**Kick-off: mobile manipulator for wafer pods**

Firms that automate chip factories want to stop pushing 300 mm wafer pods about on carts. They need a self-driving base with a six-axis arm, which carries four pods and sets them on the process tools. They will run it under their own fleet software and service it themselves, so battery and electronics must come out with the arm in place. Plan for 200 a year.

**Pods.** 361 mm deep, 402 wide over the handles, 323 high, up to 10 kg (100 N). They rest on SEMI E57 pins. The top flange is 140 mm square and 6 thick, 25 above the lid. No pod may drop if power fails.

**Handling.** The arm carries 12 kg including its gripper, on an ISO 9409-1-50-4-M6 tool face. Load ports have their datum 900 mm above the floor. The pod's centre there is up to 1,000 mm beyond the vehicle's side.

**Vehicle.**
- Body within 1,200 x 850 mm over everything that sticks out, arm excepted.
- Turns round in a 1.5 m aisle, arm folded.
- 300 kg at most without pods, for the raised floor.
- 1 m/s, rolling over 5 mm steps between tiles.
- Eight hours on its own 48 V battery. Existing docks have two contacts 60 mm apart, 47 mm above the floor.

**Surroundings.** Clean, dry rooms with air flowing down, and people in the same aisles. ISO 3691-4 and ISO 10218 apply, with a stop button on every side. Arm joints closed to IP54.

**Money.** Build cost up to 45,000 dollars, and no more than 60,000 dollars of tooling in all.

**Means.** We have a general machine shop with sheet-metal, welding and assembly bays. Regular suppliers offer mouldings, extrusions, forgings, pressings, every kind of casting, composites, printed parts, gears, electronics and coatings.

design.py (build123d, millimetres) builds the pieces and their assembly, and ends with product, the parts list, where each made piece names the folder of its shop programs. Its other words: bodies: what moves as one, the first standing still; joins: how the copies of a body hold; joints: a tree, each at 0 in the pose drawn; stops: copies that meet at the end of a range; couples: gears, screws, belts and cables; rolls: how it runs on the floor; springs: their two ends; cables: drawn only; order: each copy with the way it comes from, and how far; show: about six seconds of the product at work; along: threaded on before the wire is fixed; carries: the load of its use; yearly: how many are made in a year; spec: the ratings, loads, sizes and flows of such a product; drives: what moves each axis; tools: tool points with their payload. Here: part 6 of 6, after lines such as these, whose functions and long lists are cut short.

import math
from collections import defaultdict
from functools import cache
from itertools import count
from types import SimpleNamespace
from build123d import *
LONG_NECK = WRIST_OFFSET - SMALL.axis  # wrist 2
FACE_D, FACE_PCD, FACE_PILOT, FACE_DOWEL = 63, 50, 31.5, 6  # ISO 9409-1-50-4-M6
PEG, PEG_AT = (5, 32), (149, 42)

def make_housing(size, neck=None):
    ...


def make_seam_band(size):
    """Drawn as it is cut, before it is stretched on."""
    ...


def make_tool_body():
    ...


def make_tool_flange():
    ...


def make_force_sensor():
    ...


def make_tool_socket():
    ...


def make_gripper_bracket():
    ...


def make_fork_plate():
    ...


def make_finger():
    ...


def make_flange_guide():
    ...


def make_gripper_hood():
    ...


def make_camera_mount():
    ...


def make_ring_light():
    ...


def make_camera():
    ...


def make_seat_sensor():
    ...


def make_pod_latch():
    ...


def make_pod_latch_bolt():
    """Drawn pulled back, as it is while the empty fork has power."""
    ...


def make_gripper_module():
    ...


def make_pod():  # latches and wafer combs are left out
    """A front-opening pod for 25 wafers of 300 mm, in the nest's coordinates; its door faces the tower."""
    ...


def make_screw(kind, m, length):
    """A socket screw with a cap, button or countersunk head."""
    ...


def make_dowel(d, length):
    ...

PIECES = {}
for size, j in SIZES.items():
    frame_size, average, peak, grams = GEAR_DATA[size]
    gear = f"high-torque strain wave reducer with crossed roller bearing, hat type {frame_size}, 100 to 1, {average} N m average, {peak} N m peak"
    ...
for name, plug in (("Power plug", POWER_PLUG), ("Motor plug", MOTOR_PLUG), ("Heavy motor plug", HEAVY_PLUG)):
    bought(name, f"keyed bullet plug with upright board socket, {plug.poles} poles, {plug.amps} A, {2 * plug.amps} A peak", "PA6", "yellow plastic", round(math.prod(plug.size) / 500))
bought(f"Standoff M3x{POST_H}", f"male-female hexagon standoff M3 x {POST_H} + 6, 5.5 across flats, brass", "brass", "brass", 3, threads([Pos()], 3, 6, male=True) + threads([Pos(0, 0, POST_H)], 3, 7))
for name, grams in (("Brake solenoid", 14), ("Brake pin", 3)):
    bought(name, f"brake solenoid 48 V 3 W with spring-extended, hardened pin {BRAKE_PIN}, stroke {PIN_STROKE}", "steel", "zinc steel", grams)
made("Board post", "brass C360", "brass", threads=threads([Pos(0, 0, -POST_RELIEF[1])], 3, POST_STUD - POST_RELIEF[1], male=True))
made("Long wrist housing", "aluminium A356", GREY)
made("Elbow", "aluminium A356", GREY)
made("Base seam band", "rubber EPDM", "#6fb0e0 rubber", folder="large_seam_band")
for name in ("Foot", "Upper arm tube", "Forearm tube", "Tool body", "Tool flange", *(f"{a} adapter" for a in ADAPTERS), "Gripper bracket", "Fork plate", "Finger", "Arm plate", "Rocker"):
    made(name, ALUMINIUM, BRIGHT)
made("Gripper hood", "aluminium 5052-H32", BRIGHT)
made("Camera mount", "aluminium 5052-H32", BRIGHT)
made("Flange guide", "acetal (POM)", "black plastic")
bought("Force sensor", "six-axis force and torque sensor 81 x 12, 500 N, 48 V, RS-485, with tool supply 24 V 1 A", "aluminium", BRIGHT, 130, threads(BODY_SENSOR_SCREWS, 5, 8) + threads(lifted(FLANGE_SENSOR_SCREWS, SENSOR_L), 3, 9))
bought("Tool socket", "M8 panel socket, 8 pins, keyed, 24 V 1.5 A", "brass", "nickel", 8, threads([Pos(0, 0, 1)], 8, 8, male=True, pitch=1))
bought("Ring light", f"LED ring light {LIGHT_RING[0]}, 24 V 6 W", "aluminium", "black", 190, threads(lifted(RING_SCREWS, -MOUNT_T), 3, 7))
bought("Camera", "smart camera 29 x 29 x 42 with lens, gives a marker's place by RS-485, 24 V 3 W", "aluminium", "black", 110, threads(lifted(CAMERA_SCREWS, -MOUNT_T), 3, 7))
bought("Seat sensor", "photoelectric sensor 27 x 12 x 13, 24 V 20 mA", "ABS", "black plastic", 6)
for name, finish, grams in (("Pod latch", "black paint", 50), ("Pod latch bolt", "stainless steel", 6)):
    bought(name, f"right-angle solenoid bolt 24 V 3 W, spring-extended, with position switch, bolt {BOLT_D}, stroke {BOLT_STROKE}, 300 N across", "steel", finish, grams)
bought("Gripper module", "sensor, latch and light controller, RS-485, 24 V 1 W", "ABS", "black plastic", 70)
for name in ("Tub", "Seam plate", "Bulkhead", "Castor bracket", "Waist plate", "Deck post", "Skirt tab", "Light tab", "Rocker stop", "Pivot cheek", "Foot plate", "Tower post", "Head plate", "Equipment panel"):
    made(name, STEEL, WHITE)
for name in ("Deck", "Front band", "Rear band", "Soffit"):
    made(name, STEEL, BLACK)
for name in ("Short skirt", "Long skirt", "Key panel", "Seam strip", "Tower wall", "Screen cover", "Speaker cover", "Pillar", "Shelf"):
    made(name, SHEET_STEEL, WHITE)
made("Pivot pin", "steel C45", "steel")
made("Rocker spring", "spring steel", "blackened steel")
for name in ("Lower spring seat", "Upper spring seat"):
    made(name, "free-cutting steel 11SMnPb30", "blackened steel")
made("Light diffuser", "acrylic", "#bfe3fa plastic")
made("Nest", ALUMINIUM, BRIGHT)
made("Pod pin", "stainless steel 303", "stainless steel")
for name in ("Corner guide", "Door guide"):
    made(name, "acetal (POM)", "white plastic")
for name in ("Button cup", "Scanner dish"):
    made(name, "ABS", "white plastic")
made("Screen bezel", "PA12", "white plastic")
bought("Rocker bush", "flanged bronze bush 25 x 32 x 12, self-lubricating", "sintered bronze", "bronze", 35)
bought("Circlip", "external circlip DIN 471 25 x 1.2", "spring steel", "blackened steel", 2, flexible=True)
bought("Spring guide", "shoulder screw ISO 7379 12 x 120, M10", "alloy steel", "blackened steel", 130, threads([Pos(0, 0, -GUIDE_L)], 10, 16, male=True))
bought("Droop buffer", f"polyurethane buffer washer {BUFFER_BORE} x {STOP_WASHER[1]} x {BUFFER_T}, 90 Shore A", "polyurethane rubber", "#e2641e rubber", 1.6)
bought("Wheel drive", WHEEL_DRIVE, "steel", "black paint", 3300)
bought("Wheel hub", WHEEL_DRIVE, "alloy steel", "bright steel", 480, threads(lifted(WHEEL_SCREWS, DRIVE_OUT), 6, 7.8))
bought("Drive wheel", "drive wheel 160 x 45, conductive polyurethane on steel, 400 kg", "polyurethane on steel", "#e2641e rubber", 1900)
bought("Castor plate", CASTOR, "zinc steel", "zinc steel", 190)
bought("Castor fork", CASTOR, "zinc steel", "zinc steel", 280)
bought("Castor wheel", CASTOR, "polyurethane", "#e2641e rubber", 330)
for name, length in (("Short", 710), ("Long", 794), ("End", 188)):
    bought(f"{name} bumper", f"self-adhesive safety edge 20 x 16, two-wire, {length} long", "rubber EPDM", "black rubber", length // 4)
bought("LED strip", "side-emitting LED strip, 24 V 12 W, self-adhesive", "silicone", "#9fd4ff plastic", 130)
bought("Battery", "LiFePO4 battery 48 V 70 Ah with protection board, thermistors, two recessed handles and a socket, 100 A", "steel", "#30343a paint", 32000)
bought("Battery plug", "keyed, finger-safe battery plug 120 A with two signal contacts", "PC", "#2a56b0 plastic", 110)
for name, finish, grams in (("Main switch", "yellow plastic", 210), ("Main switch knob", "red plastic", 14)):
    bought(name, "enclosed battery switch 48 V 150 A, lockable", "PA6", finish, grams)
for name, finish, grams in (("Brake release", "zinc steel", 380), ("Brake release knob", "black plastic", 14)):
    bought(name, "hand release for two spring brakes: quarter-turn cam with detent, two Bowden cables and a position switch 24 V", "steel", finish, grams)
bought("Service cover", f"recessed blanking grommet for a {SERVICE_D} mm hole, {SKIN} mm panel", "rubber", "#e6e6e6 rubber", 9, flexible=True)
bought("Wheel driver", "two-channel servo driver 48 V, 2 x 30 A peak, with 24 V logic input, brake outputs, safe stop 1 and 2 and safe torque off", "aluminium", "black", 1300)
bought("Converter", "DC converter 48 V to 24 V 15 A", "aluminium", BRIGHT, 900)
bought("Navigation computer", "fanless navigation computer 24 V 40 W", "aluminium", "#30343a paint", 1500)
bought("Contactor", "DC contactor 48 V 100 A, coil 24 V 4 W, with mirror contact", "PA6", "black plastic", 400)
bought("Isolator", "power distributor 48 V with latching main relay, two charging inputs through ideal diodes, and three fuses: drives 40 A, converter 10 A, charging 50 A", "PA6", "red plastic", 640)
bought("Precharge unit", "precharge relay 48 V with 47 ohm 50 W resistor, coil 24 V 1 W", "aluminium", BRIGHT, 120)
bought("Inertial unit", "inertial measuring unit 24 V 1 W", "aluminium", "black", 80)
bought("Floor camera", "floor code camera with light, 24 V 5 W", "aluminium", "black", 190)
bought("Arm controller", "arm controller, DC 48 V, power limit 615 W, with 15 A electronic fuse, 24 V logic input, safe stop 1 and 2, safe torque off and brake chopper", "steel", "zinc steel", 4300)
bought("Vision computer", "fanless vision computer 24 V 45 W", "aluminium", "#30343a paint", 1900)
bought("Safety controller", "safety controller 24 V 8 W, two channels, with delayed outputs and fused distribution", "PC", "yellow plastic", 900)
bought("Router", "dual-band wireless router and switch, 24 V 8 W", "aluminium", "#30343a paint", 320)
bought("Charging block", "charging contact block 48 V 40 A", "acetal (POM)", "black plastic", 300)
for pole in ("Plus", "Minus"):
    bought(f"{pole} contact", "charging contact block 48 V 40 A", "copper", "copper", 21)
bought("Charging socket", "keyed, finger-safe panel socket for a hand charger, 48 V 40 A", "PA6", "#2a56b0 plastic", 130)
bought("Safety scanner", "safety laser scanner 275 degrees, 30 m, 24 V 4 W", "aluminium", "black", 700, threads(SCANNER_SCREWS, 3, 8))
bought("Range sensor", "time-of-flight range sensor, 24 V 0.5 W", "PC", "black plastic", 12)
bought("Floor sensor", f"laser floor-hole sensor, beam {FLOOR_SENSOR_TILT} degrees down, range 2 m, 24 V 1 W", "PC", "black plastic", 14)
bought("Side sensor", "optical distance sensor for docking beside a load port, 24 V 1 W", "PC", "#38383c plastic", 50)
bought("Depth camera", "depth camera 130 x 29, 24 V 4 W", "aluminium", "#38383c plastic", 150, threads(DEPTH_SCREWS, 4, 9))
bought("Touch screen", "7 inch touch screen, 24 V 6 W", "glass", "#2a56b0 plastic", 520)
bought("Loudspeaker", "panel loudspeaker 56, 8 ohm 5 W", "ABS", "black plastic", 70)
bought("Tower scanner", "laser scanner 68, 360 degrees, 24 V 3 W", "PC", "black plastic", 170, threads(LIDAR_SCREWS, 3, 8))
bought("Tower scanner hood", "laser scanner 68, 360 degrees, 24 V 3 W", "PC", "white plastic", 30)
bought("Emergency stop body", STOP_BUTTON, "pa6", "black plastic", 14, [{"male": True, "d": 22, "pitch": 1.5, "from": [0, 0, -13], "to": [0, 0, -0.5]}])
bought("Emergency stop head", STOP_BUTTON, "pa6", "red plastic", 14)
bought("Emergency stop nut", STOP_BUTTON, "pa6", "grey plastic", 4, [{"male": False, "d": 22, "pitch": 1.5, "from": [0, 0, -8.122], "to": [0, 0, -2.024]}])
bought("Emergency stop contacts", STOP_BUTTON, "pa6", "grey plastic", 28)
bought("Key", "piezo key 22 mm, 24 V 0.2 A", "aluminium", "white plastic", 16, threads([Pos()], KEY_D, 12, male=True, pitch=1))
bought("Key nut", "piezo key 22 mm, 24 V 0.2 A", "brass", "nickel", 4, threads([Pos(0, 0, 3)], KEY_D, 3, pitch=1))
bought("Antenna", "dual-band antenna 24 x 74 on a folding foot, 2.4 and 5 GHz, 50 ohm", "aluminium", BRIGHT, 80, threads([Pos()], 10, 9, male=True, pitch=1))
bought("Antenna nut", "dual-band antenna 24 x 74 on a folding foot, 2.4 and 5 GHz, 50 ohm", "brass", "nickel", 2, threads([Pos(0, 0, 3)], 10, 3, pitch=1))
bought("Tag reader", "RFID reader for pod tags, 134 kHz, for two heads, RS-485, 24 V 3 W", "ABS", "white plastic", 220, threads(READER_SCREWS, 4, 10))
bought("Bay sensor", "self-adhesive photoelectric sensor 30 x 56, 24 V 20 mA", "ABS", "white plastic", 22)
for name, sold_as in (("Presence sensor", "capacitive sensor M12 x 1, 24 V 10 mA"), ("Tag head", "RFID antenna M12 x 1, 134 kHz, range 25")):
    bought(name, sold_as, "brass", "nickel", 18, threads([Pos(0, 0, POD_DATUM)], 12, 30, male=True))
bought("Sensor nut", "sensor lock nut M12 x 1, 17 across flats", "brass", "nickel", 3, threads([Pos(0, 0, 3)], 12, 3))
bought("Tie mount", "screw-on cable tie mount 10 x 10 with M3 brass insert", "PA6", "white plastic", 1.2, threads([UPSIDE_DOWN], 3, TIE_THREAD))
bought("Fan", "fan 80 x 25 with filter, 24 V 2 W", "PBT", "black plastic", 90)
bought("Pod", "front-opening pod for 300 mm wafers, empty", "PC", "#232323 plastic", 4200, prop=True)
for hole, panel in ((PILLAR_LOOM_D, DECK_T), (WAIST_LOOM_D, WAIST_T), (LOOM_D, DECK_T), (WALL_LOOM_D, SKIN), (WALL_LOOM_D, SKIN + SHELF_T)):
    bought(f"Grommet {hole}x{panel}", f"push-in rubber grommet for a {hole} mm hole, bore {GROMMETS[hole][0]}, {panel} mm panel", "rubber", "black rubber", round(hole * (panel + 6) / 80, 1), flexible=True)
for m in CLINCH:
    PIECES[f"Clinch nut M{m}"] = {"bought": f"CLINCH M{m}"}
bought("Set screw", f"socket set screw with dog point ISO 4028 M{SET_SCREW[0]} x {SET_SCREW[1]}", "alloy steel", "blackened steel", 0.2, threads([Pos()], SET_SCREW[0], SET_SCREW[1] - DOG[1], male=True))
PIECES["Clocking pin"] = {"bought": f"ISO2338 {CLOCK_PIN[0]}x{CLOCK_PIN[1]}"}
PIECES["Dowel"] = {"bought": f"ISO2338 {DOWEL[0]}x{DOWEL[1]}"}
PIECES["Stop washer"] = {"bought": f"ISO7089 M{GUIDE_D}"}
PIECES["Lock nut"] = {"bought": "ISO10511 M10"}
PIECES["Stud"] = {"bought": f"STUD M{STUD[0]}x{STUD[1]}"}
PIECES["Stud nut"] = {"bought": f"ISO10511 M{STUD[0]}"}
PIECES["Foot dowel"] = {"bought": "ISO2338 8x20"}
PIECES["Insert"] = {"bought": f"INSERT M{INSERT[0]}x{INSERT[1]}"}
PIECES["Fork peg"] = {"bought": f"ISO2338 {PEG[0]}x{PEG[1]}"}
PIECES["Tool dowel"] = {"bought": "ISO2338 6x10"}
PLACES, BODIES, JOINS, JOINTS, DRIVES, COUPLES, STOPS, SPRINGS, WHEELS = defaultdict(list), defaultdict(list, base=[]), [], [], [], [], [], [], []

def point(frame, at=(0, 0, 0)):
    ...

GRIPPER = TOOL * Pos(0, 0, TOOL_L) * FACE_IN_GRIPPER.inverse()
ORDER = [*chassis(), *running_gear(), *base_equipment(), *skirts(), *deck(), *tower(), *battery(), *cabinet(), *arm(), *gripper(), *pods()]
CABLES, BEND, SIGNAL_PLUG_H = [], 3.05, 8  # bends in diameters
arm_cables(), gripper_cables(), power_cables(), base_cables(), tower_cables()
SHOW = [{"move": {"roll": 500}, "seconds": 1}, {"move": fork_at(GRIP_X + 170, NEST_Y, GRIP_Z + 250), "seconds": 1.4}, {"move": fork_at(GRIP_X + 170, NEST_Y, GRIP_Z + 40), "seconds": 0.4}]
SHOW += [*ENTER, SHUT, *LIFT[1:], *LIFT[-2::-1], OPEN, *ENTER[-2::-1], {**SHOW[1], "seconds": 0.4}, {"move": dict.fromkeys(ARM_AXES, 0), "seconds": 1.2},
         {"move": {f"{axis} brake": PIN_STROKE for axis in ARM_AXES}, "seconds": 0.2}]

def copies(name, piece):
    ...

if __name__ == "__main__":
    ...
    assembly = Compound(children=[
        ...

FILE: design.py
        *copies("Small seam band", make_seam_band("Small")),  # Small seam band

        *copies("Long wrist housing", make_housing("Small", LONG_NECK)),  # Long wrist housing
        *copies("Tool body", make_tool_body()),  # Tool body
        *copies("Tool socket", make_tool_socket()),  # Tool socket
        *copies("Force sensor", make_force_sensor()),  # Force sensor
        *copies("Tool flange", make_tool_flange()),  # Tool flange
        *copies("Tool dowel", make_dowel(6, 10)),  # Tool dowel
        *copies("Gripper bracket", make_gripper_bracket()),  # Gripper bracket
        *copies("Fork plate", make_fork_plate()),  # Fork plate
        *copies("Fork peg", make_dowel(*PEG)),  # Fork peg
        *copies("Finger", make_finger()),  # Finger
        *copies("Flange guide", make_flange_guide()),  # Flange guide
        *copies("Seat sensor", make_seat_sensor()),  # Seat sensor
        *copies("Pod latch", make_pod_latch()),  # Pod latch
        *copies("Pod latch bolt", make_pod_latch_bolt()),  # Pod latch bolt
        *copies("Gripper module", make_gripper_module()),  # Gripper module
        *copies("Gripper hood", make_gripper_hood()),  # Gripper hood
        *copies("Camera mount", make_camera_mount()),  # Camera mount
        *copies("Camera", make_camera()),  # Camera
        *copies("Ring light", make_ring_light()),  # Ring light
        *copies("Pod", make_pod()),  # Pod
        *copies("Button screw M3x20", make_screw("button", 3, 20)),  # Button screw M3x20
        *copies("Button screw M3x30", make_screw("button", 3, 30)),  # Button screw M3x30
        *copies("Button screw M3x5", make_screw("button", 3, 5)),  # Button screw M3x5
        *copies("Button screw M3x6", make_screw("button", 3, 6)),  # Button screw M3x6
        *copies("Button screw M3x8", make_screw("button", 3, 8)),  # Button screw M3x8
        *copies("Button screw M4x10", make_screw("button", 4, 10)),  # Button screw M4x10
        *copies("Button screw M4x6", make_screw("button", 4, 6)),  # Button screw M4x6
        *copies("Button screw M4x8", make_screw("button", 4, 8)),  # Button screw M4x8
        *copies("Button screw M5x8", make_screw("button", 5, 8)),  # Button screw M5x8
        *copies("Button screw M8x20", make_screw("button", 8, 20)),  # Button screw M8x20
        *copies("Cap screw M3x10", make_screw("cap", 3, 10)),  # Cap screw M3x10
        *copies("Cap screw M3x30", make_screw("cap", 3, 30)),  # Cap screw M3x30
        *copies("Cap screw M3x8", make_screw("cap", 3, 8)),  # Cap screw M3x8
        *copies("Cap screw M4x10", make_screw("cap", 4, 10)),  # Cap screw M4x10
        *copies("Cap screw M4x14", make_screw("cap", 4, 14)),  # Cap screw M4x14
        *copies("Cap screw M4x16", make_screw("cap", 4, 16)),  # Cap screw M4x16
        *copies("Cap screw M4x30", make_screw("cap", 4, 30)),  # Cap screw M4x30
        *copies("Cap screw M4x40", make_screw("cap", 4, 40)),  # Cap screw M4x40
        *copies("Cap screw M4x8", make_screw("cap", 4, 8)),  # Cap screw M4x8
        *copies("Cap screw M5x12", make_screw("cap", 5, 12)),  # Cap screw M5x12
        *copies("Cap screw M5x16", make_screw("cap", 5, 16)),  # Cap screw M5x16
        *copies("Cap screw M5x45", make_screw("cap", 5, 45)),  # Cap screw M5x45
        *copies("Cap screw M5x8", make_screw("cap", 5, 8)),  # Cap screw M5x8
        *copies("Cap screw M6x10", make_screw("cap", 6, 10)),  # Cap screw M6x10
        *copies("Cap screw M6x12", make_screw("cap", 6, 12)),  # Cap screw M6x12
        *copies("Cap screw M6x18", make_screw("cap", 6, 18)),  # Cap screw M6x18
        *copies("Cap screw M6x25", make_screw("cap", 6, 25)),  # Cap screw M6x25
        *copies("Cap screw M8x20", make_screw("cap", 8, 20)),  # Cap screw M8x20
        *copies("Cap screw M8x30", make_screw("cap", 8, 30)),  # Cap screw M8x30
        *copies("Sunk screw M3x10", make_screw("sunk", 3, 10)),  # Sunk screw M3x10
        *copies("Sunk screw M3x14", make_screw("sunk", 3, 14)),  # Sunk screw M3x14
        *copies("Sunk screw M4x12", make_screw("sunk", 4, 12)),  # Sunk screw M4x12
        *copies("Sunk screw M4x8", make_screw("sunk", 4, 8)),  # Sunk screw M4x8
        *copies("Sunk screw M5x12", make_screw("sunk", 5, 12)),  # Sunk screw M5x12
        *copies("Sunk screw M5x16", make_screw("sunk", 5, 16)),  # Sunk screw M5x16
        *copies("Sunk screw M6x16", make_screw("sunk", 6, 16)),  # Sunk screw M6x16
    ])

product = {
    "name": "Mobile manipulator for wafer pods",
    "yearly": 200,
    "pieces": PIECES,
    "bodies": dict(BODIES),
    "joins": JOINS,
    "joints": JOINTS,
    "stops": STOPS,
    "springs": SPRINGS,
    "couples": COUPLES,
    "drives": DRIVES,
    "tools": [{"on": "Tool flange-1", "at": point(GRIPPER), "payload_kg": 12}],
    "carries": [{"on": ["Finger-1", "Finger-2"], "newtons": 100}],  # a full pod
    "rolls": {"along": [1, 0, 0], "wheels": WHEELS},
    "cables": CABLES,
    "order": ORDER,
    "show": SHOW,
    "spec": {"grams": 260000 + 4 * 4200, "volts": 48, "run_hours": 8, "mates": [["Tool flange-1", f"PCD {FACE_PCD}"]]},
}
